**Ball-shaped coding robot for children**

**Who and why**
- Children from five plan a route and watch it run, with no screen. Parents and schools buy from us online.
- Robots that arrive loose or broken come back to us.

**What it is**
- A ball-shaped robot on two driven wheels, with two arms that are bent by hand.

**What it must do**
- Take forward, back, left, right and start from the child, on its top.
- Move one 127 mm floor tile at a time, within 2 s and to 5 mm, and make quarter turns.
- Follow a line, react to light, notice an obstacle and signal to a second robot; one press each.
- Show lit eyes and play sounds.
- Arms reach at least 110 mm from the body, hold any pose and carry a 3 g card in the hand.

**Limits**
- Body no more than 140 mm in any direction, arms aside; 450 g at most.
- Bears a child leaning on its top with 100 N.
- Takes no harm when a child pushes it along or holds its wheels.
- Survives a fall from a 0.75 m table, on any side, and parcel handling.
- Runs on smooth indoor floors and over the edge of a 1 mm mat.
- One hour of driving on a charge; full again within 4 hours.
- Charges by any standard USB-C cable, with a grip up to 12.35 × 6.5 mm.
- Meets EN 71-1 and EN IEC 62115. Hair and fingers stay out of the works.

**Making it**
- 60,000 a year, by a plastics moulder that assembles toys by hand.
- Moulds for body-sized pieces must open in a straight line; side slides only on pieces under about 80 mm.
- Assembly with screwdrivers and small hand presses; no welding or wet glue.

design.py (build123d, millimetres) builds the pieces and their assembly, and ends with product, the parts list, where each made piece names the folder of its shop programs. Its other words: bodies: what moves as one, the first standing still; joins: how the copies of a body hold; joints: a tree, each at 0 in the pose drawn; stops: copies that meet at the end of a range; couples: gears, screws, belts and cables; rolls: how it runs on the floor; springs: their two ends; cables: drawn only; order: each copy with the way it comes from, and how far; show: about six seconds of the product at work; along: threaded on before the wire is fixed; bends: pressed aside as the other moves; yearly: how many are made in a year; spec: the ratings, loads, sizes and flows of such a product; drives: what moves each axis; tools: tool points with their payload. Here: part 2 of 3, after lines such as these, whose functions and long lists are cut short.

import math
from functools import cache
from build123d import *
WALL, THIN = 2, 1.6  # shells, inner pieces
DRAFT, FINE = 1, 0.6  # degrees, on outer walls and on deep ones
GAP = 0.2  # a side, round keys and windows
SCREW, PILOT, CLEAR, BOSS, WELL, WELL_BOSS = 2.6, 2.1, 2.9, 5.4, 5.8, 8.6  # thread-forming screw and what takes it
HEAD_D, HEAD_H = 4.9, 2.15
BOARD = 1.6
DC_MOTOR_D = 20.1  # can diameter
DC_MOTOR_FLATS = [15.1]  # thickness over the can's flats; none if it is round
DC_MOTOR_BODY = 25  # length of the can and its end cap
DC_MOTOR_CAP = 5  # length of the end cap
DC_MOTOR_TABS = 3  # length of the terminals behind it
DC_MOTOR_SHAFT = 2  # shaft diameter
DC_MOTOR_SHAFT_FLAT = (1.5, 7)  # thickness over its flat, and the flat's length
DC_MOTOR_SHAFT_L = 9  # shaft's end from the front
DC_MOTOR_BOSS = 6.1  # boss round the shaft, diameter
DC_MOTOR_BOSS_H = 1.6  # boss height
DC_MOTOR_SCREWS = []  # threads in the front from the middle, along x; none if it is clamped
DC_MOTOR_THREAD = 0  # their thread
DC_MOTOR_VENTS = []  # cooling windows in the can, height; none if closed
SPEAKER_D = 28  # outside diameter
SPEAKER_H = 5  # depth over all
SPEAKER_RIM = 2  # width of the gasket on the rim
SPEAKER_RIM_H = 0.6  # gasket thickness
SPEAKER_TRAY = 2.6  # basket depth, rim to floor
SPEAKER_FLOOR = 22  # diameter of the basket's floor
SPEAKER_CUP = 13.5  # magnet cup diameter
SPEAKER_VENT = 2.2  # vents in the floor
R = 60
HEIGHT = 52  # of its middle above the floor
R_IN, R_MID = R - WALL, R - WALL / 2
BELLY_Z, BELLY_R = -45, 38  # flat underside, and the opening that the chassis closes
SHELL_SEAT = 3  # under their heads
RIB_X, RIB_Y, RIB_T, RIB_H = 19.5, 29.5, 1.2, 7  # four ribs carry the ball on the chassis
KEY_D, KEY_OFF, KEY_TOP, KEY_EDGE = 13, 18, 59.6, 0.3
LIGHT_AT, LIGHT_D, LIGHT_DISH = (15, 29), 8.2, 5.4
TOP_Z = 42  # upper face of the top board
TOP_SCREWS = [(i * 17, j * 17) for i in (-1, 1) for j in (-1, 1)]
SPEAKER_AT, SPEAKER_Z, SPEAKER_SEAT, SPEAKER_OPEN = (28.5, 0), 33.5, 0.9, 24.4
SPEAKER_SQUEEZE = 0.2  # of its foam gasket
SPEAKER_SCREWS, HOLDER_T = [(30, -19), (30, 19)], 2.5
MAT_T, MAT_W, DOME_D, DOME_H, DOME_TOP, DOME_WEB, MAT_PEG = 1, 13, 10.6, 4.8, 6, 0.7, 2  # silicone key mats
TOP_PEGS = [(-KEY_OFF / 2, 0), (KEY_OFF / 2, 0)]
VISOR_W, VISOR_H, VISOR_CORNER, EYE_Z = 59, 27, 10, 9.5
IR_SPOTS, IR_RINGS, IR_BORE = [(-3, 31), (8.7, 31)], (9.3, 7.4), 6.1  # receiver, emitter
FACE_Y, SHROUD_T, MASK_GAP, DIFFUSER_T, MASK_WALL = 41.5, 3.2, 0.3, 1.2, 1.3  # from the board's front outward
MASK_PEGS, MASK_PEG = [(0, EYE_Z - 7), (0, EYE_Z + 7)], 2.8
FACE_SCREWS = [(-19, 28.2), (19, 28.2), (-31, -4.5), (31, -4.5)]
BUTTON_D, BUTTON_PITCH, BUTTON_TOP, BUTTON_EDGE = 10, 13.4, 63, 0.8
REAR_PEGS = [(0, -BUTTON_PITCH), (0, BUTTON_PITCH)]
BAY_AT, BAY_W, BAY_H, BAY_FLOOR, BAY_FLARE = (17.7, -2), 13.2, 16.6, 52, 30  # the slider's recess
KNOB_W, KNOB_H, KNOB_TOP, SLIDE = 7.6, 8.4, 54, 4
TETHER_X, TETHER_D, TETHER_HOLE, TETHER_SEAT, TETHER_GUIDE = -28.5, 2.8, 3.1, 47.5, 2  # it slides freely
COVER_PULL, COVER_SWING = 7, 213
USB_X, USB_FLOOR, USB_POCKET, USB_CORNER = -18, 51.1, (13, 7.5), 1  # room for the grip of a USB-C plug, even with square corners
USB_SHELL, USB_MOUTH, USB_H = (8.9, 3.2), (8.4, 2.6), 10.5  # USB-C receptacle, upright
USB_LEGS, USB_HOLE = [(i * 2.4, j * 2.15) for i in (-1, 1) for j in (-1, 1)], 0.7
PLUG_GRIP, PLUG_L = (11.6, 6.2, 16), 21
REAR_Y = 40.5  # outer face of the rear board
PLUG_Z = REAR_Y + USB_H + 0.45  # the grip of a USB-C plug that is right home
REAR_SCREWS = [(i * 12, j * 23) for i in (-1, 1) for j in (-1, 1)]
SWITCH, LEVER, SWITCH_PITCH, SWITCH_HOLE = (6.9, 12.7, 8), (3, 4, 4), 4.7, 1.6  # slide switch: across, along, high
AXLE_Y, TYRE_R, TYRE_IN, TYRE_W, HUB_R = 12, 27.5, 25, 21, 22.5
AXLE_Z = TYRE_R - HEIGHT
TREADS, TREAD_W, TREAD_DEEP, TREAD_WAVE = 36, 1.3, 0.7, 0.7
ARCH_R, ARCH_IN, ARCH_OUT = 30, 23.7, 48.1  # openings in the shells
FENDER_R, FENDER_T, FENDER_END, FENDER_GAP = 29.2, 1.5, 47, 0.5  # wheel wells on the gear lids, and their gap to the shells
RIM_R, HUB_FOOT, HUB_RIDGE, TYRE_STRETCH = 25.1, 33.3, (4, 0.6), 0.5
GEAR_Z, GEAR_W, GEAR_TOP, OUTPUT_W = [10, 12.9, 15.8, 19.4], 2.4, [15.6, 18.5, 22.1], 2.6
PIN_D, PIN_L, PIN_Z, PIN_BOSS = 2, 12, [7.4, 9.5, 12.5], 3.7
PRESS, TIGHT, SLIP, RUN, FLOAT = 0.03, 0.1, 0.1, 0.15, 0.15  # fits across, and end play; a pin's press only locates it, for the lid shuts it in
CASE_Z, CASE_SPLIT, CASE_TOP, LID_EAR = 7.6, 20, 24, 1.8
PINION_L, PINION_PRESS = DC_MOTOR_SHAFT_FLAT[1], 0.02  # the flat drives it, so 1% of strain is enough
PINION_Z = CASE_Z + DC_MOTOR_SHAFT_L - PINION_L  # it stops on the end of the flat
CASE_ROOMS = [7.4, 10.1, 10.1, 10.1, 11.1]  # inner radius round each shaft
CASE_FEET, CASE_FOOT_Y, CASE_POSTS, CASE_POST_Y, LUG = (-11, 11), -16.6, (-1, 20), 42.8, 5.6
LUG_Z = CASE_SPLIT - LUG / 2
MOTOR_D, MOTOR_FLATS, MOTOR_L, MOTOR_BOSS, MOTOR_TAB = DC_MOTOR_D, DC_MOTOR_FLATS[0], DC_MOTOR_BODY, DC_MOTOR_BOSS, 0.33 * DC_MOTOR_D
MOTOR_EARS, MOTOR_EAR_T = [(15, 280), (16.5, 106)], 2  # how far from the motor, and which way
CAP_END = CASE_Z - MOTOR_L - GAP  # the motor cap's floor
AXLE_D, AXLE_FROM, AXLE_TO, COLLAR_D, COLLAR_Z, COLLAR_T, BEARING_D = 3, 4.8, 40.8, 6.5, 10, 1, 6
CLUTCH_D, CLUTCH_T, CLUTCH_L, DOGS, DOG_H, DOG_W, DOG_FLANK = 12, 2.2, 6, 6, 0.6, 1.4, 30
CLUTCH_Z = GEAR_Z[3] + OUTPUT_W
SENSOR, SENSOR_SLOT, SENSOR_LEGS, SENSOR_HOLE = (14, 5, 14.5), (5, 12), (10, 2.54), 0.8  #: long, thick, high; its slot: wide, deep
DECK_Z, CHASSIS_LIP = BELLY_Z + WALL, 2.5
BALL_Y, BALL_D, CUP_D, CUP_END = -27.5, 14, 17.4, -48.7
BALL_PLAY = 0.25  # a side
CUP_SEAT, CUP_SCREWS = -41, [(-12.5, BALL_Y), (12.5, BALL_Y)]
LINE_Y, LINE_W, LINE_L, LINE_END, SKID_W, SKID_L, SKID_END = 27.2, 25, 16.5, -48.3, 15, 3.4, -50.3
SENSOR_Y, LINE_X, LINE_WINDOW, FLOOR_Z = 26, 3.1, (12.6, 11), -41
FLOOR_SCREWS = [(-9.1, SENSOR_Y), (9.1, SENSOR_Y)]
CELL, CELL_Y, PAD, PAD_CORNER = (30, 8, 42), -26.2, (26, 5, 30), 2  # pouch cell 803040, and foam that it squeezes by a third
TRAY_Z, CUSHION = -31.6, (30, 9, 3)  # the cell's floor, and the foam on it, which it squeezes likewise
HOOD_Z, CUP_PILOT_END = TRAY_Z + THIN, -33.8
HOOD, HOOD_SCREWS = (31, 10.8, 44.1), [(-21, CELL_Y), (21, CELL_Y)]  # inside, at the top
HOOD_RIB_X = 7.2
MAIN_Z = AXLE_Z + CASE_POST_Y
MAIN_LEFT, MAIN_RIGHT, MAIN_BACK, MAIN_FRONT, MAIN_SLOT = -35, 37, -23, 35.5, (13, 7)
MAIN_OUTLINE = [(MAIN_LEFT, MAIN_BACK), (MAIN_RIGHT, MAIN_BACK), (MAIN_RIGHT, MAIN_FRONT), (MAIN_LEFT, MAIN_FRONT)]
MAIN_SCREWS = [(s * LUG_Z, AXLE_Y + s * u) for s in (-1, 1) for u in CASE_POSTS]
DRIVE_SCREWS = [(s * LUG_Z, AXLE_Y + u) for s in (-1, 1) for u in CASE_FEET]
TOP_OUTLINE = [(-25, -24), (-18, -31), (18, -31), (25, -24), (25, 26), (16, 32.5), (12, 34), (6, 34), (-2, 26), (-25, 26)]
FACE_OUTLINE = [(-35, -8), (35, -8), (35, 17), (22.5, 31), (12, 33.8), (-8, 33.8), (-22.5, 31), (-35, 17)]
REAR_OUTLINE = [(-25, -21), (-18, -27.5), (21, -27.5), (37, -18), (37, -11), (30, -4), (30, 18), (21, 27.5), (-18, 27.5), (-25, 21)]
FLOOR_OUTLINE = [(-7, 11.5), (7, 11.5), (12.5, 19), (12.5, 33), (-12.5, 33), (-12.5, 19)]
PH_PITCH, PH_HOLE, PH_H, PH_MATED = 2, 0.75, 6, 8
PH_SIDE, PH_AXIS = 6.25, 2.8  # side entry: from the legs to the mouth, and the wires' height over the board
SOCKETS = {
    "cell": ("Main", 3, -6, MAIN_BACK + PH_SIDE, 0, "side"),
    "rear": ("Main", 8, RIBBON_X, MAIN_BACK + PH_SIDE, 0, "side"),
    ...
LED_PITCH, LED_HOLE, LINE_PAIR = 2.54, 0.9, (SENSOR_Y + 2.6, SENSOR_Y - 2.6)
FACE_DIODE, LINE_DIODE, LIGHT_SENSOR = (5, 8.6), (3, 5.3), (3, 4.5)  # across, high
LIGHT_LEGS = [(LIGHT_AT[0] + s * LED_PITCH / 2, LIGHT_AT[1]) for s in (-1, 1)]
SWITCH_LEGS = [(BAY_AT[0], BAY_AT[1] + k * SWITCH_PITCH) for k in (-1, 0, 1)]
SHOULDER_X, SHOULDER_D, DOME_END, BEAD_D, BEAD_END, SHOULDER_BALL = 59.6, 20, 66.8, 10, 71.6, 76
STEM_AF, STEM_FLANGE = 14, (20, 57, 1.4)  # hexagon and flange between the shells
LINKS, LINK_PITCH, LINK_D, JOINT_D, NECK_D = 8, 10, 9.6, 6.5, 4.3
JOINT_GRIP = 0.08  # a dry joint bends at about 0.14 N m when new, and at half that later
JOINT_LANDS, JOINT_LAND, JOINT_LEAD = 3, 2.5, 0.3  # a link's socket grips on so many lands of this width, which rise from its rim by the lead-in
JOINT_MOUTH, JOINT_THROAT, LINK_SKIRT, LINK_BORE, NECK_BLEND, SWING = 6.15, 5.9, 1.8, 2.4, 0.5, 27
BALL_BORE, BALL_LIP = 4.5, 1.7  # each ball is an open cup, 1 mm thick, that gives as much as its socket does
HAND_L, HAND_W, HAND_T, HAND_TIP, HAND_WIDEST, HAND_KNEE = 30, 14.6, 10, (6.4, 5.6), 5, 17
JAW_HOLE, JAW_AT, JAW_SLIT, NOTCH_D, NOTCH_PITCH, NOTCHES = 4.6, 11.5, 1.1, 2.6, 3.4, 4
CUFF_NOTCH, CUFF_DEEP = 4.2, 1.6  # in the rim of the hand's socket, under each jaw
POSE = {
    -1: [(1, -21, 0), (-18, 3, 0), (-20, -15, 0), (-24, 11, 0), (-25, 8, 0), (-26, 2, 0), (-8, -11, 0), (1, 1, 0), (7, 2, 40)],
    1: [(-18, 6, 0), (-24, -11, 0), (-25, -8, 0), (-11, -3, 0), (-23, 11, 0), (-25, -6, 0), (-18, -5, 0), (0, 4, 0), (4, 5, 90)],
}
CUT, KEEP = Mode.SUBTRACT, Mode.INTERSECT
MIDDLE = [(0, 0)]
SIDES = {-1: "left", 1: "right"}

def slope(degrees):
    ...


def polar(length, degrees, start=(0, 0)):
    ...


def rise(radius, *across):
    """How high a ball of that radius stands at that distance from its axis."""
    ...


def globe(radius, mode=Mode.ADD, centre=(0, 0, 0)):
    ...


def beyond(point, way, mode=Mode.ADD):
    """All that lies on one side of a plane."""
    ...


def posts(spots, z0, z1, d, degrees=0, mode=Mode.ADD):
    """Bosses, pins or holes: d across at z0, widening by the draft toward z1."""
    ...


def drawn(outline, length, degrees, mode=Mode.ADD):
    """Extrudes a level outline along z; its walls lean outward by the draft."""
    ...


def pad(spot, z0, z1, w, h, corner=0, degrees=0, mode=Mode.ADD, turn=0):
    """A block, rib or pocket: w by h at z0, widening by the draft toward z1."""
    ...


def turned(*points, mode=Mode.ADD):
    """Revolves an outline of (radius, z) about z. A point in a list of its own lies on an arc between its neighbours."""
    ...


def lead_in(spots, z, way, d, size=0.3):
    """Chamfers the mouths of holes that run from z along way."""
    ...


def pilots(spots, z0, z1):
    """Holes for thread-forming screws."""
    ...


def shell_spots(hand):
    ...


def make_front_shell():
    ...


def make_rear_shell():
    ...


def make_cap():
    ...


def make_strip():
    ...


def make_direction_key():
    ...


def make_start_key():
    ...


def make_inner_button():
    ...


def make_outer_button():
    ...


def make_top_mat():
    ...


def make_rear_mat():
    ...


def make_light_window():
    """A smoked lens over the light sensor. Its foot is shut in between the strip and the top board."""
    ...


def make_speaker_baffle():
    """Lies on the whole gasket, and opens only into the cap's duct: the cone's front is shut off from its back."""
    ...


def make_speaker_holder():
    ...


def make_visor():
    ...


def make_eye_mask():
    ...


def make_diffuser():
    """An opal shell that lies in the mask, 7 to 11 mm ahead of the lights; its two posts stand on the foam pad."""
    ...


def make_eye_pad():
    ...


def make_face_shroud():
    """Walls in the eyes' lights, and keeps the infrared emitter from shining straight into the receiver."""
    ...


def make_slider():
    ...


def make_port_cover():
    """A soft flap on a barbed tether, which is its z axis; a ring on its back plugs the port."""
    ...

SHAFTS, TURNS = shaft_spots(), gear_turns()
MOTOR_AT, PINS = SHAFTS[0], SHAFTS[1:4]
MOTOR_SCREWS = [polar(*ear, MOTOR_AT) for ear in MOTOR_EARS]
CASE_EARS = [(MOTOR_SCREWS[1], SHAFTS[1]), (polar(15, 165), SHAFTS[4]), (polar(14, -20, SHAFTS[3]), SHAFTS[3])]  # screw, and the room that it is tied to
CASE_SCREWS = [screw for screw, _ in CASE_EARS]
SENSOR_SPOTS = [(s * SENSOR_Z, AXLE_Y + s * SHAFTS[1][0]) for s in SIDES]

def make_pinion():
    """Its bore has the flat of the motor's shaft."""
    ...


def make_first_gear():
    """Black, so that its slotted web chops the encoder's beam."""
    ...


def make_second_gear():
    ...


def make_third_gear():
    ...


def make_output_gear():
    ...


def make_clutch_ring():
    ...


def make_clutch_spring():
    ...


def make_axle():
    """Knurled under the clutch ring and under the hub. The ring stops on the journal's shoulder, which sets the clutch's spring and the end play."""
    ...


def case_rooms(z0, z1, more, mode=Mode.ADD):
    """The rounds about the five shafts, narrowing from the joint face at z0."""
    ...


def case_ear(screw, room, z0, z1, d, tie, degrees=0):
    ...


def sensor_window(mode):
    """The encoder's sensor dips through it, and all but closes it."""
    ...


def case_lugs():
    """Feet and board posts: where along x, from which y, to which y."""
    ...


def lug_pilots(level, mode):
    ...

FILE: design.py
def make_gear_case():
    floor = CASE_Z + THIN
    with BuildPart() as case:
        case_rooms(CASE_SPLIT, CASE_Z, THIN)
        for ear, end in zip(CASE_EARS, (CASE_Z, CASE_SPLIT - 8, CASE_SPLIT - 8)):
            case_ear(*ear, CASE_SPLIT, end, BOSS + 0.3, 2.4, -FINE)
        posts(MOTOR_SCREWS[1:], CASE_Z, 0, BOSS, -FINE)
        posts(MOTOR_SCREWS[:1], 0, CASE_Z, BOSS, DRAFT)
        for u, end, root in case_lugs():
            with BuildSketch(Plane.XZ.offset(-end)):
                with Locations((u, LUG_Z)):
                    Circle(LUG / 2)
                    Rectangle(LUG, LUG / 2, align=(Align.CENTER, Align.MIN))
            extrude(amount=end - root)
        case_rooms(CASE_SPLIT, floor, 0, CUT)
        posts(MIDDLE, AXLE_FROM - GAP, COLLAR_Z - FLOAT, BEARING_D, DRAFT)  # inner bearing
        posts(PINS[:1], PIN_Z[0] - 1, CASE_Z, PIN_BOSS + 0.6)
        for pin, z in zip(PINS, GEAR_Z):
            posts([pin], z - FLOAT, floor, PIN_BOSS, FINE)
        sensor_window(CUT)
        for pin, z, top in zip(PINS, PIN_Z, GEAR_Z):
            posts([pin], z, top, PIN_D - PRESS, mode=CUT)
            lead_in([pin], top - FLOAT, -1, PIN_D - PRESS, GAP)
        posts(MIDDLE, 0, COLLAR_Z, AXLE_D + RUN, mode=CUT)
        lead_in(MIDDLE, COLLAR_Z - FLOAT, -1, AXLE_D + RUN)
        posts([MOTOR_AT], CASE_Z, floor, MOTOR_BOSS + RUN, mode=CUT)
        lead_in([MOTOR_AT], CASE_Z, 1, MOTOR_BOSS + RUN)
        pilots(CASE_SCREWS, CASE_SPLIT, CASE_SPLIT - 9)
        pilots(MOTOR_SCREWS, 0, CASE_Z)
        for level in (CASE_FOOT_Y, CASE_POST_Y):
            lug_pilots(level, CUT)
    return case.part


def wheel_well(side):
    """A wall inside the wheel and a guard over its tread, from the shell in front to the chassis behind: they keep wires off the tyre, and dirt off the boards."""
    roof, outer, lean = CASE_TOP - THIN, FENDER_R + FENDER_T, (FENDER_END - CASE_TOP + THIN) * slope(FINE)
    deck, upward = DECK_Z + GAP - AXLE_Z, (0, 1, -slope(FINE))
    with BuildPart() as well:
        turned((0, roof), (outer, roof), (outer - lean, FENDER_END), (FENDER_R + lean, FENDER_END), (FENDER_R, CASE_TOP), (0, CASE_TOP))
        globe(R_IN - FENDER_GAP, KEEP, (-side * AXLE_Y, -AXLE_Z, 0))
        beyond((0, deck, roof), upward, KEEP)
        with BuildPart(mode=CUT):  # clears the chassis's lip
            Box(4 * R, 4 * R, 4 * R)
            beyond((0, deck + CHASSIS_LIP, roof), upward, CUT)
            with Locations((-side * AXLE_Y, 0, 0)):
                Cylinder(BELLY_R - 2.2, 2 * R, rotation=(90, 0, 0), mode=CUT)
    return well.part


def gear_lid(side):
    """Both close the same case; only their wheel wells are handed."""
    roof, nose, pinion_end = CASE_TOP - THIN, CLUTCH_Z + CLUTCH_L + FLOAT, PINION_Z + PINION_L
    with BuildPart() as lid:
        for spot, radius in zip(SHAFTS, CASE_ROOMS):
            posts([spot], CASE_SPLIT, CASE_TOP, 2 * (radius + THIN))
        for ear in CASE_EARS:
            case_ear(*ear, CASE_SPLIT, CASE_TOP, HEAD_D + GAP + 2 * RIB_T, BOSS)
        add(wheel_well(side))
        posts(MIDDLE, nose + THIN, roof, CLUTCH_D + 1.2 + 2 * THIN, DRAFT)  # houses the clutch, inside the hub
        posts(MIDDLE, HUB_FOOT - 0.3, nose, BEARING_D + 0.4, DRAFT)  # outer bearing
        posts(PINS[2:], PIN_Z[2] + PIN_L + 1.3, roof, PIN_BOSS + 0.6)
        case_rooms(CASE_SPLIT, roof, 0, CUT)
        posts(MIDDLE, nose, roof, CLUTCH_D + 1.2, DRAFT, CUT)
        posts([MOTOR_AT], pinion_end + 0.5, roof, 2.4, DRAFT)  # shuts the pinion in
        for pin, z, top in zip(PINS, PIN_Z, GEAR_TOP):
            posts([pin], top + FLOAT, roof, PIN_BOSS + 0.5, FINE)
            posts([pin], top, z + PIN_L + GAP, PIN_D + SLIP, mode=CUT)
            lead_in([pin], top + FLOAT, 1, PIN_D + SLIP)
        posts(MIDDLE, nose, HUB_FOOT, AXLE_D + RUN, mode=CUT)
        lead_in(MIDDLE, nose, 1, AXLE_D + RUN)
        posts(CASE_SCREWS, CASE_SPLIT, CASE_TOP, CLEAR, mode=CUT)
        posts(CASE_SCREWS, CASE_SPLIT + LID_EAR, CASE_TOP, HEAD_D + GAP, mode=CUT)
    return lid.part


def make_left_gear_lid():
    return gear_lid(-1)


def make_right_gear_lid():
    return gear_lid(1)


def motor_outline(z, more=0):
    with BuildSketch(Plane.XY.offset(z)) as outline:
        Circle(MOTOR_D / 2 + more)
        Rectangle(MOTOR_FLATS + 2 * more, 2 * MOTOR_D, mode=KEEP)
    return outline.sketch


def make_motor_cap():
    """Holds the can by its flats and shuts it in against the gear case."""
    end, ears = CAP_END, [polar(*ear) for ear in MOTOR_EARS]
    with BuildPart() as cap:
        drawn(motor_outline(end - 1.4, 1.4), 1.4 - end, FINE)
        for far, way in MOTOR_EARS:
            pad(polar(far / 2, way), 0, -MOTOR_EAR_T, far + BOSS + 0.4, BOSS + 0.4, BOSS / 2 + 0.2, turn=way)
        drawn(motor_outline(end, 0.03), -end, FINE, CUT)
        posts(MIDDLE, end, end - 2, MOTOR_BOSS + RUN, mode=CUT)
        for s in (-1, 1):
            pad((0, s * MOTOR_TAB), end, end - 2, 4, 2.4, 0.5, mode=CUT)
        posts(ears, 0, -MOTOR_EAR_T, CLEAR, mode=CUT)
    return cap.part


# ---------------------------------------------------------------- wheel
def rim_outline(less=0):
    """The hub's rim: each side has draft from a ridge in the middle, which keeps the tyre on; a rebate takes the tyre's side wall."""
    middle, face, (wide, high) = TYRE_IN + TYRE_W / 2, TYRE_IN + TYRE_W, HUB_RIDGE
    radius = RIM_R - less
    edge, crest = radius - (TYRE_W - wide) / 2 * slope(FINE), radius + high * (1 - slope(2 * DRAFT))
    return [(edge, TYRE_IN), (radius, middle - wide / 2), (crest, middle - high), (radius + high, middle), (crest, middle + high),
            (radius, middle + wide / 2), (edge, face - WALL), (HUB_R - less, face - WALL), (HUB_R - less, face)]


def make_hub():
    face, inner, boss = TYRE_IN + TYRE_W, RIM_R - THIN - GAP, BEARING_D / 2 + 0.6
    with BuildPart() as hub:
        turned(*rim_outline(), (0, face), (0, HUB_FOOT), (boss, HUB_FOOT), (boss + GAP, face - WALL), (HUB_R - WALL, face - WALL),
               (HUB_R - WALL + GAP, face - WALL - THIN), (inner - GAP, face - WALL - THIN), (inner + 0.1, TYRE_IN))
        for turn in (0, 60, 120):
            pad((0, 0), HUB_FOOT + 3, face - WALL, 2 * inner + 1, 1, degrees=FINE, turn=turn)
        posts(MIDDLE, HUB_FOOT, AXLE_TO, AXLE_D - TIGHT, mode=CUT)
        posts(MIDDLE, AXLE_TO, face - WALL, AXLE_D - 1, -DRAFT, CUT)
        lead_in(MIDDLE, HUB_FOOT, 1, AXLE_D - TIGHT, 0.5)
    return hub.part


def make_tyre():
    face, edge = TYRE_IN + TYRE_W, 1.5
    step, bulge = (TYRE_W + 2) / 4, edge * (1 - math.sqrt(0.5))
    with BuildPart() as groove:
        with BuildSketch(Plane.YZ.offset(TYRE_R - TREAD_DEEP)):
            with BuildLine():
                for side in (-TREAD_W / 2, TREAD_W / 2):
                    for k in range(4):
                        start = TYRE_IN - 1 + k * step
                        ThreePointArc((side, start), (side + TREAD_WAVE * (-1) ** k, start + step / 2), (side, start + step))
                for z in (TYRE_IN - 1, face + 1):
                    Line((-TREAD_W / 2, z), (TREAD_W / 2, z))
            make_face()
        extrude(amount=2 * TREAD_DEEP)
    with BuildPart() as tyre:
        turned(*rim_outline(TYRE_STRETCH), (TYRE_R - edge, face), [(TYRE_R - bulge, face - bulge)], (TYRE_R, face - edge),
               (TYRE_R, TYRE_IN + edge), [(TYRE_R - bulge, TYRE_IN + bulge)], (TYRE_R - edge, TYRE_IN))
        with PolarLocations(0, TREADS, 180 / TREADS):
            add(groove.part, mode=CUT)
    return tyre.part


# ---------------------------------------------------------------- chassis
FOOT_Z, FOOT_SEAT = AXLE_Z + CASE_FOOT_Y, BELLY_Z + HEAD_H + FLOAT


def cup_outline(z, more):
    """A lozenge round the ball and its two screws."""
    ear, far = WELL / 2 + more, CUP_SCREWS[1][0]
    way = math.degrees(math.acos((CUP_D / 2 - WELL / 2) / far))
    a, b = polar(CUP_D / 2 + more, way), polar(ear, way, (far, 0))
    with BuildSketch(Plane.XY.offset(z)) as outline:
        with BuildLine():
            for s in (-1, 1):
                ThreePointArc((s * b[0], b[1]), (s * (far + ear), 0), (s * b[0], -b[1]))
                ThreePointArc((a[0], s * a[1]), (0, s * (CUP_D / 2 + more)), (-a[0], s * a[1]))
                for t in (-1, 1):
                    Line((s * a[0], t * a[1]), (s * b[0], t * b[1]))
        make_face()
    return outline.sketch


def chassis_wheel_room():
    for s in (-1, 1):
        pad((s * (ARCH_IN + R / 2 - GAP), R - 13.5), DECK_Z + CHASSIS_LIP, BELLY_Z - 1, R, 2 * R, degrees=FINE, mode=CUT)


def chassis_notches(mode):
    """They key it to the shells' ribs."""
    for s in (-1, 1):
        for t in (-1, 1):
            pad((s * RIB_X, t * (RIB_Y + 5)), DECK_Z, DECK_Z + CHASSIS_LIP, RIB_T + 0.5, 11, mode=mode)


def make_chassis():
    nest, lip, ball = R_IN - 0.1, DECK_Z + CHASSIS_LIP, (0, BALL_Y, BALL_D / 2 - HEIGHT)
    edge = BELLY_R - GAP
    low, bend = -rise(nest, edge), DECK_Z + 1
    with BuildPart() as chassis:
        turned((0, BELLY_Z), (edge, BELLY_Z), (edge, low), [(rise(nest, bend), bend)], (rise(nest, lip), lip), (rise(nest, lip) - 2.4, lip), (edge - 1.4, DECK_Z), (0, DECK_Z))
        chassis_wheel_room()
        chassis_notches(CUT)
        posts(DRIVE_SCREWS, FOOT_Z + 0.7, DECK_Z, WELL_BOSS, DRAFT)
        for spot in DRIVE_SCREWS:
            pad(spot, FOOT_Z, FOOT_Z + 1, WELL_BOSS + 1, LUG + GAP, mode=CUT)  # locates a foot of the gear case
        posts(DRIVE_SCREWS, FOOT_SEAT, BELLY_Z, WELL, mode=CUT)
        posts(DRIVE_SCREWS, BELLY_Z, FOOT_Z, CLEAR, mode=CUT)
        drawn(Pos(0, BALL_Y) * cup_outline(CUP_SEAT + THIN, 1.4), DECK_Z - CUP_SEAT - THIN, DRAFT)
        with BuildPart():
            globe(BALL_D / 2 + THIN, centre=ball)
            beyond((0, 0, CUP_SEAT), (0, 0, 1), KEEP)
        posts(CUP_SCREWS, TRAY_Z, CUP_SEAT, BOSS, DRAFT)
        pad((0, BALL_Y), TRAY_Z, CUP_SEAT, 2 * CUP_SCREWS[1][0], THIN, degrees=FINE)  # bears the cell's tray
        posts(HOOD_SCREWS, TRAY_Z, DECK_Z, BOSS, DRAFT)
        drawn(Pos(0, BALL_Y) * cup_outline(CUP_SEAT, 0.15), BELLY_Z - CUP_SEAT, DRAFT, CUT)
        with BuildPart(mode=CUT):
            globe(BALL_D / 2 + BALL_PLAY, centre=(*ball[:2], ball[2] - BALL_PLAY + 0.03))  # the ball bears on its top alone
            beyond((0, 0, CUP_SEAT - 1), (0, 0, 1), KEEP)
        pilots(CUP_SCREWS, CUP_SEAT, CUP_PILOT_END)
        pilots(HOOD_SCREWS, TRAY_Z, DECK_Z)
        posts(FLOOR_SCREWS, FLOOR_Z, DECK_Z, BOSS + 2.6)  # carry the floor board
        pad((0, FLOOR_OUTLINE[0][1] + 1), FLOOR_Z, DECK_Z, 12, RIB_T)
        pad((0, SENSOR_Y), BELLY_Z, FLOOR_Z, LINE_WINDOW[0] + 1.4, LINE_WINDOW[1] + 0.6, mode=CUT)
        posts(FLOOR_SCREWS, BELLY_Z, FLOOR_Z, BOSS + GAP, DRAFT, CUT)
    return chassis.part


def make_ball_cup():
    middle, inner = BALL_D / 2 - HEIGHT, BALL_D / 2 + BALL_PLAY
    ears = [(x, 0) for x, _ in CUP_SCREWS]
    with BuildPart() as cup:
        drawn(cup_outline(CUP_SEAT, 0), -THIN, 0)
        posts(MIDDLE, CUP_SEAT - THIN, CUP_END, CUP_D - 0.1, -DRAFT)
        fillet(cup.edges().group_by(Axis.Z)[0], 0.8)
        turned((0, CUP_SEAT), (inner + 0.1, CUP_SEAT), (inner, middle), [(rise(inner, 2), middle - 2)], (rise(inner, CUP_END - middle), CUP_END), (0, CUP_END), mode=CUT)
        posts(ears, CUP_SEAT, CUP_SEAT - THIN, CLEAR, mode=CUT)
    return cup.part


def make_line_shroud():
    """Shades the line sensors; its skid catches the robot when it nods forward."""
    with BuildPart() as shroud:
        pad((0, LINE_Y), BELLY_Z, LINE_END, LINE_W, LINE_L, 3, -2)
        pad((0, LINE_Y + (LINE_L - SKID_L) / 2 - 0.4), LINE_END, SKID_END, SKID_W, SKID_L, SKID_L / 2, -3)
        fillet(shroud.edges().group_by(Axis.Z)[0], 1)
        pad((0, LINE_Y), BELLY_Z, LINE_END + THIN, LINE_W - 3, LINE_L - 3, 1.5, mode=CUT)
        posts(FLOOR_SCREWS, FLOOR_Z, LINE_END + THIN, BOSS - GAP, FINE)
        pad((0, SENSOR_Y), FLOOR_Z, LINE_END, LINE_WINDOW[0], LINE_WINDOW[1] - 0.2, 0.5, mode=CUT)
        pad((0, SENSOR_Y), FLOOR_Z - 1.2, LINE_END, LINE_WINDOW[0] + 1, RIB_T, degrees=FINE)  # between emitters and receivers
        pilots(FLOOR_SCREWS, FLOOR_Z, LINE_END + 1.3)
    return shroud.part


HOOD_EARS = [(x, 0) for x, _ in HOOD_SCREWS]


def make_cell_tray():
    """A closed floor under the cell, between it and the ball cup's screws. Two rings locate it on the chassis's bosses."""
    w, t, high = HOOD
    grown, ear = 2.8 + 2 * high * slope(FINE), BOSS + GAP + 2 * RIB_T
    with BuildPart() as tray:
        pad((0, 0), 0, THIN, w + grown, t + grown, 2.5)
        pad((0, 0), 0, THIN, 2 * HOOD_EARS[1][0] + ear, ear, ear / 2)
        posts(HOOD_EARS, 0, -RIB_T, ear)
        posts(HOOD_EARS, 0, -RIB_T, BOSS + GAP, 10, CUT)
        posts(HOOD_EARS, 0, THIN, CLEAR, mode=CUT)
    return tray.part


def make_cell_cushion():
    with BuildPart() as foam:
        pad((0, 0), 0, CUSHION[2], *CUSHION[:2], PAD_CORNER)
    return foam.part


def make_cell_hood():
    """Houses the cell. In a knock it leans on the main board's edge, by two notched ribs on its top, or on the rear board, by two fins."""
    w, t, high = HOOD
    edge, seat, fin = MAIN_BACK - GAP - CELL_Y, MAIN_Z - HOOD_Z, REAR_Y - BOARD + CELL_Y - 4 * GAP
    with BuildPart() as hood:
        pad((0, 0), high + 1.4, 0, w + 2.8, t + 2.8, 2, FINE)
        pad((0, 0), 0, WALL, 2 * HOOD_EARS[1][0] + WELL + GAP, WELL + GAP, WELL / 2 + 0.1)
        for x in (-HOOD_RIB_X, HOOD_RIB_X):
            pad((x, -fin / 2), high + 1.4, 0, 0.9, fin, degrees=FINE)
            pad((x, edge - 0.5), seat + BOARD - 2 * GAP, high + 1.4, RIB_T, 5, degrees=FINE)
        pad((0, edge + t / 2), seat, seat + BOARD, w, t, mode=CUT)
        pad((0, 0), high, 0, w, t, 0.6, FINE, CUT)
        pad((0, -1), high, high + 1.4, 11, 5.4, 1, mode=CUT)  # passes the cell's plug
        posts(HOOD_EARS, 0, WALL, CLEAR, mode=CUT)
    return hood.part


def make_cell_pad():
    with BuildPart() as foam:
        pad((0, 0), 0, PAD[1], PAD[0], PAD[2], PAD_CORNER)
    return foam.part


# ---------------------------------------------------------------- arms: z runs along the chain
def ball_end(centre):
    """Neck and ball, as points of an outline that ends on the axis."""
    ball, neck = JOINT_D / 2, NECK_D / 2
    return [(neck, centre - rise(ball, neck)), [(ball, centre)], (rise(ball, BALL_LIP), centre + BALL_LIP), (0, centre + BALL_LIP)]


def neck_edges(part):
    return part.edges().filter_by(GeomType.CIRCLE).filter_by(lambda edge: abs(edge.radius - NECK_D / 2) < 0.01)


def ball_hollow(centre):
    bore = BALL_BORE / 2
    with BuildPart() as room:
        turned((0, centre - 2.2), (1, centre - 2.2), (bore - 0.05, centre - 0.8), (bore, centre + BALL_LIP), (0, centre + BALL_LIP))
    return room.part


def ball_socket(*coring):
    """The room of a socket round the origin: a lead-in, a mouth that snaps over the ball, the seat, and the coring behind it."""
    inner, mouth, throat = (JOINT_D - JOINT_GRIP) / 2, JOINT_MOUTH / 2, JOINT_THROAT / 2
    with BuildPart() as room:
        turned((0, -LINK_SKIRT), (mouth + JOINT_LEAD, -LINK_SKIRT), (mouth, -rise(inner, mouth)), [(inner, 0)], (throat, rise(inner, throat)), *coring, (0, coring[-1][1]))
    return room.part


def link_socket():
    """Relieved between its lands, where socket and ball bend: the joint gives way long before its neck does."""
    wall, deep = JOINT_MOUTH / 2 + JOINT_LEAD, LINK_SKIRT + BALL_LIP
    with BuildPart() as room:
        turned((0, -LINK_SKIRT), (wall, -LINK_SKIRT), (wall - deep * slope(FINE), BALL_LIP), (NECK_D / 2, BALL_LIP + 1), (0, BALL_LIP + 1))
        for k in range(JOINT_LANDS):
            way = 360 * k / JOINT_LANDS
            pad(polar(wall, way), -LINK_SKIRT, BALL_LIP + 1, wall, JOINT_LAND, degrees=FINE, mode=CUT, turn=way)
        add(ball_socket((JOINT_THROAT / 2 - 0.05, 4.2), (LINK_BORE / 2, 5.6)))
    return room.part


def make_link():
    outer, neck, waist = LINK_D / 2, NECK_D / 2, 3.3
    with BuildPart() as link:
        turned((0, -LINK_SKIRT), (outer - 0.5, -LINK_SKIRT), (outer, 0.5 - LINK_SKIRT), (outer, waist), [(outer - 0.8, waist + 1.8)], (neck, waist + 3), *ball_end(LINK_PITCH))
        fillet(neck_edges(link), NECK_BLEND)
        add([link_socket(), ball_hollow(LINK_PITCH)], mode=CUT)
    return link.part


def shoulder_core():
    foot = STEM_FLANGE[1] - STEM_FLANGE[2]
    with BuildPart() as room:
        turned((0, foot), (5.7, foot), (5.6, SHOULDER_X + 2), [(4.6, SHOULDER_X + 4.2)], (2.6, DOME_END - 1), (2.4, BEAD_END - 3),
               (LINK_BORE / 2, BEAD_END - 1.2), (0, BEAD_END - 1.2))
    return room.part


def make_shoulder():
    """Its z counts from the robot's middle plane."""
    flange, seat, thick = STEM_FLANGE
    dome, bead, neck = SHOULDER_D / 2, BEAD_D / 2, NECK_D / 2
    with BuildPart() as shoulder:
        turned((0, SHOULDER_X - 0.1), (dome - 0.3, SHOULDER_X), (dome, SHOULDER_X + 0.4), [(dome - 1.5, SHOULDER_X + 4.2)], (bead - 0.3, DOME_END),
               [(bead - 0.2, BEAD_END - 2.6)], (neck, BEAD_END), *ball_end(SHOULDER_BALL))
        fillet(neck_edges(shoulder), NECK_BLEND)
        with BuildSketch(Plane.XY.offset(seat)):
            RegularPolygon(STEM_AF / 2, 6, major_radius=False)
        extrude(amount=SHOULDER_X - seat)
        turned((0, seat - thick), (flange / 2, seat - thick + 0.1), (flange / 2, seat), (0, seat + 0.1))
        add([shoulder_core(), ball_hollow(SHOULDER_BALL)], mode=CUT)
    return shoulder.part


def hand_socket():
    with BuildPart() as room:
        add(ball_socket((JOINT_THROAT / 2 - 0.1, JAW_AT - JAW_HOLE / 2 - 1.4)))
        with Locations((0, 0, CUFF_DEEP - LINK_SKIRT - CUFF_NOTCH / 2)):
            Cylinder(CUFF_NOTCH / 2, 2 * HAND_W, rotation=(0, 90, 0))
    return room.part


def make_hand():
    """Two toothed jaws in one piece, which spring on a thick card; the slit runs through along y."""
    wide, thick, (tip_w, tip_t) = HAND_W / 2, HAND_T / 2, HAND_TIP
    with BuildPart() as hand:
        with BuildSketch(Plane.XZ):
            side = [(LINK_D / 2 + GAP, -LINK_SKIRT), (wide, HAND_WIDEST), (wide - 1.2, HAND_KNEE + 1), (tip_w / 2, HAND_L)]
            Polygon(*side, *[(-x, z) for x, z in side[::-1]], align=None)
        extrude(amount=thick, taper=DRAFT)
        beyond((0, -thick, HAND_KNEE), (0, -1, (thick - tip_t / 2) / (HAND_L - HAND_KNEE)), CUT)
        back, slant = hand.faces().filter_by(lambda face: face.normal_at().Y < -0.9)
        chamfer([edge for edge in back.edges() + slant.edges() if abs(edge.center().X) > 1], 0.6)
        with BuildSketch(Plane.XZ, mode=Mode.PRIVATE) as slit:
            with Locations((0, JAW_AT)):
                Circle(JAW_HOLE / 2)
                Rectangle(JAW_SLIT, HAND_L, align=(Align.CENTER, Align.MIN))
            with Locations((0, JAW_AT + 1.4 + (NOTCHES + 1) / 2 * NOTCH_PITCH)), GridLocations(1, NOTCH_PITCH, 1, NOTCHES):
                Circle(NOTCH_D / 2)
        with BuildPart(mode=CUT) as room:
            extrude(slit.sketch, HAND_T)
            draft([face for face in room.faces() if abs(face.normal_at().Y) < 0.5], Plane.XZ, -DRAFT)
        mirror(about=Plane.XZ)
        add(hand_socket(), mode=CUT)
    return hand.part


# ---------------------------------------------------------------- circuit boards, bare
def pin_row(ways):
    return [(k - (ways - 1) / 2) * PH_PITCH for k in range(ways)]


def bare_board(name, outline, screws, holes=(), slot=None):
    """holes: (spots, diameter) for pegs and for the legs of parts."""
    legs = [polar(along, turn, (x, y)) for on, ways, x, y, turn, _ in SOCKETS.values() if on == name for along in pin_row(ways)]
    with BuildPart() as board:
        with BuildSketch() as plan:
            Polygon(*outline, align=None)
            fillet(plan.vertices(), 2)
            for spots, d in ((screws, CLEAR), (legs, PH_HOLE), *holes):
                with Locations(*spots):
                    Circle(d / 2, mode=CUT)
            if slot:
                with Locations((0, AXLE_Y)):
                    RectangleRounded(*slot, 2, mode=CUT)
        extrude(amount=BOARD)
    return board.part


def sensor_legs(spot=(0, 0)):
    """The emitter's two, then the receiver's."""
    return [(spot[0] + i * SENSOR_LEGS[0] / 2, spot[1] + j * SENSOR_LEGS[1] / 2) for i in (-1, 1) for j in (-1, 1)]


def make_main_board():
    """The floor board's lead comes up through its slot."""
    return bare_board("Main", MAIN_OUTLINE, MAIN_SCREWS, [(sensor_legs(spot), SENSOR_HOLE) for spot in SENSOR_SPOTS], MAIN_SLOT)


def make_top_board():
    return bare_board("Top", TOP_OUTLINE, TOP_SCREWS, [(TOP_PEGS, MAT_PEG), (LIGHT_LEGS, LED_HOLE)])


def make_face_board():
    legs = [(x + s * LED_PITCH / 2, y) for x, y in IR_SPOTS for s in (-1, 1)]
    return bare_board("Face", FACE_OUTLINE, FACE_SCREWS, [(MASK_PEGS, MASK_PEG + 0.1), (legs, LED_HOLE)])


def make_rear_board():
    usb = [(USB_X + x, y) for x, y in USB_LEGS]
    return bare_board("Rear", REAR_OUTLINE, REAR_SCREWS, [(REAR_PEGS, MAT_PEG), (SWITCH_LEGS, SWITCH_HOLE), (usb, USB_HOLE)])


def make_floor_board():
    legs = [(s * LINE_X + t * LED_PITCH / 2, y) for s in (-1, 1) for t in (-1, 1) for y in LINE_PAIR]
    return bare_board("Floor", FLOOR_OUTLINE, FLOOR_SCREWS, [(legs, LED_HOLE)])


# ---------------------------------------------------------------- bought parts
@cache
def make_screw(length):
    head, point = HEAD_D / 2, 0.8 * SCREW
    with BuildPart() as screw:
        turned((0, -length), (0.25, -length), (SCREW / 2, point - length), (SCREW / 2, 0), (head, 0), (head, HEAD_H - 0.9), (head - 0.8, HEAD_H), (0, HEAD_H))
        for turn in (0, 90):
            pad((0, 0), HEAD_H, 1, SCREW, 0.6, mode=CUT, turn=turn)
    return screw.part


def make_gear_pin():
    with BuildPart() as pin:
        posts(MIDDLE, 0, PIN_L, PIN_D)
        chamfer(pin.edges().filter_by(GeomType.CIRCLE), GAP)
    return pin.part


def dc_motor_helper(width, top, length):
    with BuildSketch(Plane.XY.offset(top)) as outline:
        Circle(width / 2)
        for flats in DC_MOTOR_FLATS:
            Rectangle(width + 1, flats + width - DC_MOTOR_D, mode=Mode.INTERSECT)
    return extrude(outline.sketch, -length)


def make_dc_motor_motor():
    top = Align.CENTER, Align.CENTER, Align.MAX
    with BuildPart() as motor:
        add(dc_motor_helper(DC_MOTOR_D, 0, DC_MOTOR_BODY - DC_MOTOR_CAP))
        fillet(motor.faces().sort_by(Axis.Z)[-1].edges(), 0.9)  # the can is drawn from sheet
        add(dc_motor_helper(DC_MOTOR_D - 1, DC_MOTOR_CAP - DC_MOTOR_BODY, DC_MOTOR_CAP))  # plastic end cap
        Cylinder(DC_MOTOR_BOSS / 2, DC_MOTOR_BOSS_H, align=(Align.CENTER, Align.CENTER, Align.MIN))
        Cylinder(DC_MOTOR_SHAFT / 2 + 0.02, 2 * DC_MOTOR_BOSS_H + 2, mode=Mode.SUBTRACT)
        with Locations((0, 0, -DC_MOTOR_BODY)):
            Cylinder(DC_MOTOR_BOSS / 2, DC_MOTOR_TABS / 2, align=top)  # rear bearing
        with Locations((-DC_MOTOR_D * 0.33, 0, -DC_MOTOR_BODY), (DC_MOTOR_D * 0.33, 0, -DC_MOTOR_BODY)):
            Box(0.4, DC_MOTOR_D * 0.1, DC_MOTOR_TABS, align=top)  # terminals
        for x in DC_MOTOR_SCREWS:
            with Locations((x, 0, 0)):
                Cylinder(DC_MOTOR_THREAD / 2, 6, mode=Mode.SUBTRACT)
        for high in DC_MOTOR_VENTS:
            with Locations((0, DC_MOTOR_D / 2, -high), (0, -DC_MOTOR_D / 2, -high)):
                Box(DC_MOTOR_D * 0.35, 4, high, mode=Mode.SUBTRACT)
    return motor.part


def make_dc_motor_shaft():
    with BuildPart() as shaft:
        with Locations((0, 0, -DC_MOTOR_BOSS_H - 0.9)):
            Cylinder(DC_MOTOR_SHAFT / 2, DC_MOTOR_SHAFT_L + DC_MOTOR_BOSS_H + 0.9, align=(Align.CENTER, Align.CENTER, Align.MIN))
        thick, long = DC_MOTOR_SHAFT_FLAT
        pad((thick, 0), DC_MOTOR_SHAFT_L, DC_MOTOR_SHAFT_L - long, DC_MOTOR_SHAFT, DC_MOTOR_SHAFT, mode=CUT)
        chamfer(shaft.edges().group_by(Axis.Z)[-1], 0.2)
    return shaft.part


def make_encoder_sensor():
    """Its beam crosses the slot 12 mm from the board."""
    with BuildPart() as sensor:
        pad((0, 0), 0, -SENSOR[2], *SENSOR[:2])
        pad((0, 0), -SENSOR[2], SENSOR_SLOT[1] - SENSOR[2], SENSOR_SLOT[0], SENSOR[1], mode=CUT)
        posts(sensor_legs(), 0, BOARD + 0.6, 0.6)
    return sensor.part


def make_ball():
    with BuildPart() as ball:
        Sphere(BALL_D / 2)
    return ball.part


def make_cell():
    w, t, long = CELL
    with BuildPart() as cell:
        pad((0, 0), 0, long, w, t, 1.5)
    return cell.part


def make_speaker_basket():
    a, b, g = SPEAKER_D / 2 - SPEAKER_RIM - 0.8, SPEAKER_FLOOR / 2, -SPEAKER_RIM_H
    with BuildPart() as basket:
        with BuildSketch(Plane.XZ):  # 0.5 mm sheet, pressed to a tray with a flat rim
            with BuildLine():
                Polyline((0, -SPEAKER_TRAY), (b, -SPEAKER_TRAY), (a, g), (SPEAKER_D / 2, g), (SPEAKER_D / 2, g - 0.5), (a + 0.5, g - 0.5), (b + 0.4, -SPEAKER_TRAY - 0.5), (0, -SPEAKER_TRAY - 0.5), close=True)
            make_face()
        revolve(axis=Axis.Z)
        with PolarLocations((SPEAKER_CUP + SPEAKER_FLOOR) / 4, 6):
            Cylinder(SPEAKER_VENT / 2, 100, mode=Mode.SUBTRACT)
        with Locations((0, 0, -SPEAKER_H)):
            Cylinder(SPEAKER_CUP / 2, SPEAKER_H - SPEAKER_TRAY, align=(Align.CENTER, Align.CENTER, Align.MIN))  # the magnet in its cup
        fillet(basket.edges().group_by(Axis.Z)[0], 0.5)
    return basket.part

def make_speaker_cone():
    a, g, c = SPEAKER_D / 2 - SPEAKER_RIM, -SPEAKER_RIM_H, SPEAKER_CUP * 0.36
    roll, low = 0.07 * SPEAKER_D, -SPEAKER_TRAY + 0.6
    with BuildPart() as cone:
        with BuildSketch(Plane.XZ):  # rim, roll, cone and dome: one curve drawn twice, 0.25 mm apart
            with BuildLine():
                for up in (0, 0.25):
                    Line((a - 0.02, g + up), (a - 0.8, g + up))
                    ThreePointArc((a - 0.8, g + up), (a - 0.8 - roll / 2, g + up + 0.1 * roll), (a - 0.8 - roll, g + up))
                    Line((a - 0.8 - roll, g + up), (c, low + up))
                    ThreePointArc((c, low + up), (c / 2, low + up + 0.19 * c), (0, low + up + 0.25 * c))
                Line((a - 0.02, g), (a - 0.02, g + 0.25))
                Line((0, low + 0.25 * c), (0, low + 0.25 * c + 0.25))
            make_face()
        revolve(axis=Axis.Z)
    return cone.part


def make_speaker_gasket():
    with BuildPart() as gasket:
        Cylinder(SPEAKER_D / 2, SPEAKER_RIM_H, align=(Align.CENTER, Align.CENTER, Align.MAX))
        Cylinder(SPEAKER_D / 2 - SPEAKER_RIM, SPEAKER_RIM_H, align=(Align.CENTER, Align.CENTER, Align.MAX), mode=Mode.SUBTRACT)
    return gasket.part


def make_speaker_terminals():
    wide = (SPEAKER_FLOOR - SPEAKER_CUP) / 2 - 0.6
    with BuildPart() as terminals:
        with Locations((0, -(SPEAKER_FLOOR + SPEAKER_CUP) / 4, -SPEAKER_TRAY - 0.5)):
            Box(SPEAKER_CUP * 0.38, wide, 0.6, align=(Align.CENTER, Align.CENTER, Align.MAX))
        with Locations((-SPEAKER_CUP * 0.1, -(SPEAKER_FLOOR + SPEAKER_CUP) / 4, -SPEAKER_TRAY - 1.1), (SPEAKER_CUP * 0.1, -(SPEAKER_FLOOR + SPEAKER_CUP) / 4, -SPEAKER_TRAY - 1.1)):
            Cylinder(min(wide, SPEAKER_CUP * 0.2) * 0.4, 0.2, align=(Align.CENTER, Align.CENTER, Align.MAX))  # solder
    return terminals.part


@cache
def make_lensed_part(d, high):
    """A diode or phototransistor in a round-topped case."""
    lens, flange = d / 2, d / 2 + 0.4
    with BuildPart() as diode:
        turned((0, 0), (flange, 0), (flange, 1), (lens, 1), (lens, high - lens), [polar(lens, 45, (0, high - lens))], (0, high))
        posts([(-LED_PITCH / 2, 0), (LED_PITCH / 2, 0)], 0, -BOARD - 0.6, 0.6)
    return diode.part


def make_switch():
    with BuildPart() as switch:
        pad((0, 0), 0, SWITCH[2], *SWITCH[:2])
        pad((0, 0), SWITCH[2], SWITCH[2] - 1, LEVER[0] + GAP, LEVER[1] + SLIDE, mode=CUT)
        for k in (-1, 0, 1):
            pad((0, k * SWITCH_PITCH), 0, -3.2, 0.4, 1.2)
    return switch.part


def make_switch_lever():
    with BuildPart() as lever:
        pad((0, 0), -0.95, LEVER[2], *LEVER[:2])
    return lever.part


def make_usb_socket():
    with BuildPart() as socket:
        pad((0, 0), 0, USB_H, *USB_SHELL, 1.4)
        pad((0, 0), USB_H, USB_H - 6.3, *USB_MOUTH, 1.2, mode=CUT)
        pad((0, 0), USB_H - 6.3, USB_H - 1.8, 6.7, 0.7)  # tongue
        pad((0, 0), 0, 0.6, 5.6, 5)
        posts(USB_LEGS, 0, -BOARD - 0.4, USB_HOLE - 0.1)
    return socket.part


def make_usb_plug():
    """The charging cable's end; the grip's front is z = 0."""
    with BuildPart() as plug:
        pad((0, 0), 0, PLUG_GRIP[2], *PLUG_GRIP[:2], 2.6)
        fillet(plug.faces().sort_by(Axis.Z)[-1].edges(), 1.5)
        posts(MIDDLE, PLUG_GRIP[2], PLUG_L, 4.4, -5)
        for k in range(3):  # ribs of the strain relief
            posts(MIDDLE, PLUG_GRIP[2] + 0.7 + 1.6 * k, PLUG_GRIP[2] + 1.6 * (k + 1), 5.8 - 0.4 * k)
        pad((0, 0), 0, -6.65, 8.25, 2.4, 1.15)
        pad((0, 0), -1.1, -6.65, 6.8, 0.9, mode=CUT)
    return plug.part


def socket_body(ways):
    """JST PH header; the slot in its wall keys the plug."""
    long = ways * PH_PITCH
    pad((0, -0.55), 0, PH_H, long + 1.9, 4.5)
    pad((0, -0.55), 1.2, PH_H, long + 0.9, 3.5, mode=CUT)
    pad((0, 1.5), 1.2, PH_H, long - 2.8, 1, mode=CUT)


@cache
def make_socket(ways):
    with BuildPart() as socket:
        socket_body(ways)
        posts([(x, 0) for x in pin_row(ways)], 0, -BOARD - 1.2, 0.6)
    return socket.part


@cache
def make_side_socket(ways):
    """Its legs are bent down, toward -y, between two cheeks."""
    leg, thick = PH_AXIS + BOARD + 1.2, 2 * (PH_SIDE - PH_H)
    with BuildPart() as socket:
        socket_body(ways)
        for s in (-1, 1):
            pad((s * (ways * PH_PITCH / 2 + 0.65), -0.55), 0, -1.6, 0.6, 4.5)
        for x in pin_row(ways):
            pad((x, -leg / 2), 0, -thick, thick, leg)
    return socket.part


@cache
def make_plug(ways):
    long = ways * PH_PITCH
    with BuildPart() as plug:
        pad((0, -0.55), 1.2, PH_H, long + 0.9 + PRESS, 3.5 + PRESS)
        pad((0, 1.4), 1.2, PH_H, long - 3, 0.6)
        pad((0, -0.55), PH_H, PH_MATED, long + 1.8, 4.5)
    return plug.part


# ---------------------------------------------------------------- places
CENTRE, FLIP = Pos(0, 0, HEIGHT), Rot(180, 0, 0)
FRONT = CENTRE * Plane((0, 0, 0), x_dir=(-1, 0, 0), z_dir=(0, 1, 0)).location
BACK = CENTRE * Plane((0, 0, 0), x_dir=(1, 0, 0), z_dir=(0, -1, 0)).location
DRIVES = [CENTRE * Plane((0, AXLE_Y, AXLE_Z), x_dir=(0, s, 0), z_dir=(s, 0, 0)).location for s in SIDES]  # the same drive, turned round
BOARDS = {"Main": CENTRE * Pos(0, 0, MAIN_Z), "Top": CENTRE * Pos(0, 0, TOP_Z - BOARD), "Face": FRONT * Pos(0, 0, FACE_Y - BOARD),
          "Rear": BACK * Pos(0, 0, REAR_Y - BOARD), "Floor": CENTRE * Pos(0, 0, FLOOR_Z)}
STANCES = {"up": Pos(0, 0, BOARD), "under": FLIP, "side": Pos(0, PH_H - PH_SIDE, BOARD + PH_AXIS) * Rot(90, 0, 0)}
SOCKET_AT = {name: BOARDS[on] * Pos(x, y) * Rot(0, 0, turn) * STANCES[stance] for name, (on, _, x, y, turn, stance) in SOCKETS.items()}
KEYS_AT = [CENTRE * Rot(0, 0, turn) * Pos(KEY_OFF, 0, 0) for turn in (90, 180, 270, 0)]
INNER_AT, OUTER_AT = ([BACK * Rot(0, 0, turn) * Pos(k * BUTTON_PITCH, 0, 0) for turn in (90, -90)] for k in (0.5, 1.5))
SLIDER_AT = BACK * Pos(BAY_AT[0], BAY_AT[1] + SLIDE / 2, 0)
SPEAKER_PLACE = CENTRE * Pos(*SPEAKER_AT, SPEAKER_Z + SPEAKER_SQUEEZE) * Rot(0, 0, -90)
BALL_AT = Pos(0, BALL_Y, BALL_D / 2)
HOOD_AT = CENTRE * Pos(0, CELL_Y, HOOD_Z)
HOOD_BACK, HOOD_FRONT = (HOOD_AT * Pos(0, s * HOOD[1] / 2, HOOD[2]) * Rot(s * FINE, 0, 0) for s in (-1, 1))
SHOULDERS = [CENTRE * Rot(0, 90 * s, 0) for s in SIDES]


def arm(shoulder, pose):
    """The places of the links and, last, of the hand."""
    places, ball = [], shoulder * Pos(0, 0, SHOULDER_BALL)
    for bend in pose:
        places.append(ball * Rot(*bend))
        ball = places[-1] * Pos(0, 0, LINK_PITCH)
    return places


ARMS = [arm(shoulder, POSE[s]) for shoulder, s in zip(SHOULDERS, SIDES)]


def on_shaft(k, z):
    return [drive * Pos(*SHAFTS[k], z) * Rot(0, 0, TURNS[k]) for drive in DRIVES]


def in_drives(spots, z, turn=Rot()):
    return [drive * Pos(*spot, z) * turn for drive in DRIVES for spot in spots]


def row(frame, spots, z, turn=Rot()):
    return [frame * Pos(*spot, z) * turn for spot in spots]


def sockets_of(ways, kind="Plug"):
    """The places that take a plug, a socket or a side socket of so many ways."""
    return [name for name, socket in SOCKETS.items() if socket[1] == ways and kind in ("Plug", socket_kind(name))]


def socket_kind(name):
    return "Side socket" if SOCKETS[name][5] == "side" else "Socket"


def copies(piece, places):
    return [place * piece for place in places]


if __name__ == "__main__":
    short, screw, long = (make_screw(length) for length in (7, 8, 10))
    assembly = Compound(children=[
        FRONT * make_front_shell(),  # Front shell-1
        BACK * make_rear_shell(),  # Rear shell-1
        *[BACK * Pos(*spot, z + SHELL_SEAT) * long for spot, z in shell_spots(1)],  # Shell screw
        CENTRE * make_cap(),  # Cap-1
        CENTRE * make_strip(),  # Strip-1
        *copies(make_direction_key(), KEYS_AT),  # Direction key
        CENTRE * make_start_key(),  # Start key-1
        CENTRE * Pos(*LIGHT_AT, TOP_Z) * make_light_window(),  # Light window-1
        CENTRE * Pos(*LIGHT_AT, TOP_Z) * make_lensed_part(*LIGHT_SENSOR),  # Light sensor-1
        CENTRE * Pos(0, 0, TOP_Z) * make_top_mat(),  # Top key mat-1
        BOARDS["Top"] * make_top_board(),  # Top board-1
        *copies(long, row(BOARDS["Top"], TOP_SCREWS, 0, FLIP)),  # Crown screw
        SPEAKER_PLACE * make_speaker_basket(),  # Speaker-1
        SPEAKER_PLACE * make_speaker_cone(),  # Speaker cone-1
        SPEAKER_PLACE * make_speaker_gasket(),  # Speaker gasket-1
        SPEAKER_PLACE * make_speaker_terminals(),  # Speaker terminals-1
        CENTRE * Pos(*SPEAKER_AT, SPEAKER_Z) * make_speaker_holder(),  # Speaker holder-1
        CENTRE * Pos(*SPEAKER_AT, SPEAKER_Z) * make_speaker_baffle(),  # Speaker baffle-1
        *copies(long, row(CENTRE, SPEAKER_SCREWS, SPEAKER_Z - HOLDER_T, FLIP)),  # Speaker screw
        FRONT * make_visor(),  # Eye window-1
        FRONT * make_eye_mask(),  # Eye mask-1
        FRONT * make_diffuser(),  # Diffuser-1
        FRONT * Pos(0, EYE_Z, FACE_Y + SHROUD_T) * make_eye_pad(),  # Eye pad-1
        FRONT * make_face_shroud(),  # Face shroud-1
        BOARDS["Face"] * make_face_board(),  # Face board-1
        FRONT * Pos(*IR_SPOTS[0], FACE_Y) * make_lensed_part(*FACE_DIODE),  # Infrared receiver-1
        FRONT * Pos(*IR_SPOTS[1], FACE_Y) * make_lensed_part(*FACE_DIODE),  # Infrared emitter-1
        *copies(short, row(BOARDS["Face"], FACE_SCREWS, 0, FLIP)),  # Face screw
        *copies(make_inner_button(), INNER_AT),  # Inner button
        *copies(make_outer_button(), OUTER_AT),  # Outer button
        BACK * Pos(0, 0, REAR_Y) * make_rear_mat(),  # Rear key mat-1
        SLIDER_AT * make_slider(),  # Slider-1
        BACK * Pos(*BAY_AT, REAR_Y) * make_switch(),  # Power switch-1
        SLIDER_AT * Pos(0, 0, REAR_Y + SWITCH[2]) * make_switch_lever(),  # Switch lever-1
        BACK * Pos(USB_X, 0, REAR_Y) * make_usb_socket(),  # USB socket-1
        BACK * Pos(USB_X, 0, PLUG_Z) * make_usb_plug(),  # Charging plug-1
        BACK * Pos(TETHER_X, 0, COVER_PULL) * Rot(0, 0, COVER_SWING) * make_port_cover(),  # Port cover-1
        BOARDS["Rear"] * make_rear_board(),  # Rear board-1
        *copies(screw, row(BOARDS["Rear"], REAR_SCREWS, 0, FLIP)),  # Rear screw
        CENTRE * make_chassis(),  # Chassis-1
        BALL_AT * make_ball(),  # Rear ball-1
        CENTRE * Pos(0, BALL_Y, 0) * make_ball_cup(),  # Ball cup-1
        *copies(screw, row(CENTRE, CUP_SCREWS, CUP_SEAT - THIN, FLIP)),  # Cup screw
        CENTRE * make_line_shroud(),  # Line shroud-1
        BOARDS["Floor"] * make_floor_board(),  # Floor board-1
        *[BOARDS["Floor"] * Pos(s * LINE_X, LINE_PAIR[0]) * FLIP * make_lensed_part(*LINE_DIODE) for s in SIDES],  # Line emitter
        *[BOARDS["Floor"] * Pos(s * LINE_X, LINE_PAIR[1]) * FLIP * make_lensed_part(*LINE_DIODE) for s in SIDES],  # Line receiver
        *copies(short, row(BOARDS["Floor"], FLOOR_SCREWS, BOARD)),  # Floor screw
        CENTRE * Pos(0, CELL_Y, TRAY_Z) * make_cell_tray(),  # Cell tray-1
        HOOD_AT * Pos(0, -1) * make_cell_cushion(),  # Cell cushion-1
        HOOD_AT * make_cell_hood(),  # Cell hood-1
        HOOD_FRONT * Pos(0, 0, -HOOD[2] / 2) * Rot(90, 0, 0) * make_cell_pad(),  # Cell pad-1
        HOOD_BACK * Pos(0, CELL[1] / 2, -CELL[2] - 0.05) * make_cell(),  # Cell-1
        *copies(long, row(CENTRE, HOOD_SCREWS, HOOD_Z + WALL)),  # Hood screw
        BOARDS["Main"] * make_main_board(),  # Main board-1
        *copies(screw, row(BOARDS["Main"], MAIN_SCREWS, BOARD)),  # Board screw
        *copies(make_gear_case(), DRIVES),  # Gear case
        DRIVES[0] * make_left_gear_lid(),  # Left gear lid-1
        DRIVES[1] * make_right_gear_lid(),  # Right gear lid-1
        *copies(screw, in_drives(CASE_SCREWS, CASE_SPLIT + LID_EAR)),  # Case screw
        *copies(screw, row(CENTRE, DRIVE_SCREWS, FOOT_SEAT, FLIP)),  # Drive screw
        *copies(make_dc_motor_motor(), in_drives([MOTOR_AT], CASE_Z, Rot(0, 0, 90))),  # Motor
        *copies(make_dc_motor_shaft(), on_shaft(0, CASE_Z)),  # Motor shaft
        *copies(make_motor_cap(), in_drives([MOTOR_AT], 0)),  # Motor cap
        *copies(screw, in_drives(MOTOR_SCREWS, -MOTOR_EAR_T, FLIP)),  # Motor screw
        *copies(make_encoder_sensor(), row(CENTRE, SENSOR_SPOTS, MAIN_Z)),  # Encoder sensor
        *copies(make_gear_pin(), [drive * Pos(*pin, z) for drive in DRIVES for pin, z in zip(PINS, PIN_Z)]),  # Gear pin
        *copies(make_pinion(), on_shaft(0, PINION_Z)),  # Pinion
        *copies(make_first_gear(), on_shaft(1, GEAR_Z[0])),  # First gear
        *copies(make_second_gear(), on_shaft(2, GEAR_Z[1])),  # Second gear
        *copies(make_third_gear(), on_shaft(3, GEAR_Z[2])),  # Third gear
        *copies(make_output_gear(), on_shaft(4, GEAR_Z[3])),  # Output gear
        *copies(make_clutch_ring(), on_shaft(4, CLUTCH_Z)),  # Clutch ring
        *copies(make_clutch_spring(), on_shaft(4, COLLAR_Z + COLLAR_T)),  # Clutch spring
        *copies(make_axle(), DRIVES),  # Axle
        *copies(make_hub(), DRIVES),  # Hub
        *copies(make_tyre(), DRIVES),  # Tyre
        *copies(make_shoulder(), SHOULDERS),  # Shoulder
        *copies(make_link(), [place for places in ARMS for place in places[:LINKS]]),  # Link
        *copies(make_hand(), [places[LINKS] for places in ARMS]),  # Hand
        *[SOCKET_AT[name] * make_socket(4) for name in sockets_of(4, "Socket")],  # Socket 4-way
        *[SOCKET_AT[name] * make_socket(8) for name in sockets_of(8, "Socket")],  # Socket 8-way
        *[SOCKET_AT[name] * make_side_socket(2) for name in sockets_of(2, "Side socket")],  # Side socket 2-way
        *[SOCKET_AT[name] * make_side_socket(3) for name in sockets_of(3, "Side socket")],  # Side socket 3-way
        *[SOCKET_AT[name] * make_side_socket(4) for name in sockets_of(4, "Side socket")],  # Side socket 4-way
        *[SOCKET_AT[name] * make_side_socket(8) for name in sockets_of(8, "Side socket")],  # Side socket 8-way
        *[SOCKET_AT[name] * make_plug(2) for name in sockets_of(2)],  # Plug 2-way
        *[SOCKET_AT[name] * make_plug(3) for name in sockets_of(3)],  # Plug 3-way
        *[SOCKET_AT[name] * make_plug(4) for name in sockets_of(4)],  # Plug 4-way
        *[SOCKET_AT[name] * make_plug(8) for name in sockets_of(8)],  # Plug 8-way
    ])


# ---------------------------------------------------------------- product
def point(place, *spot):
    return [round(v, 2) for v in (place * Pos(*spot or (0, 0, 0))).position]


def way_of(place):
    return [round(v, 4) for v in place.z_axis.direction]


def made(name, material, finish, **more):
    return {name: {"folder": name.lower().replace(" ", "_"), "material": material, "finish": finish, **more}}


def names(piece, count, first=1):
    return [f"{piece}-{first + k}" for k in range(count)]


def connector(kind, name):
    ways, kind = SOCKETS[name][1], kind if kind == "Plug" else socket_kind(name)
    return f"{kind} {ways}-way-{sockets_of(ways, kind).index(name) + 1}"


BLACK, SKY, NAVY, BLUE, ORANGE, WHITE = (f"{colour} plastic" for colour in ("#141416", "#55b8ee", "#1b2470", "#1272d8", "#ff8a0a", "#f0eee6"))
ACETAL = "acetal (POM)"
SCREWS = {"Shell": 10, "Crown": 10, "Speaker": 10, "Face": 7, "Rear": 8, "Cup": 8, "Floor": 7, "Hood": 10, "Board": 8, "Case": 8, "Drive": 8, "Motor": 8}
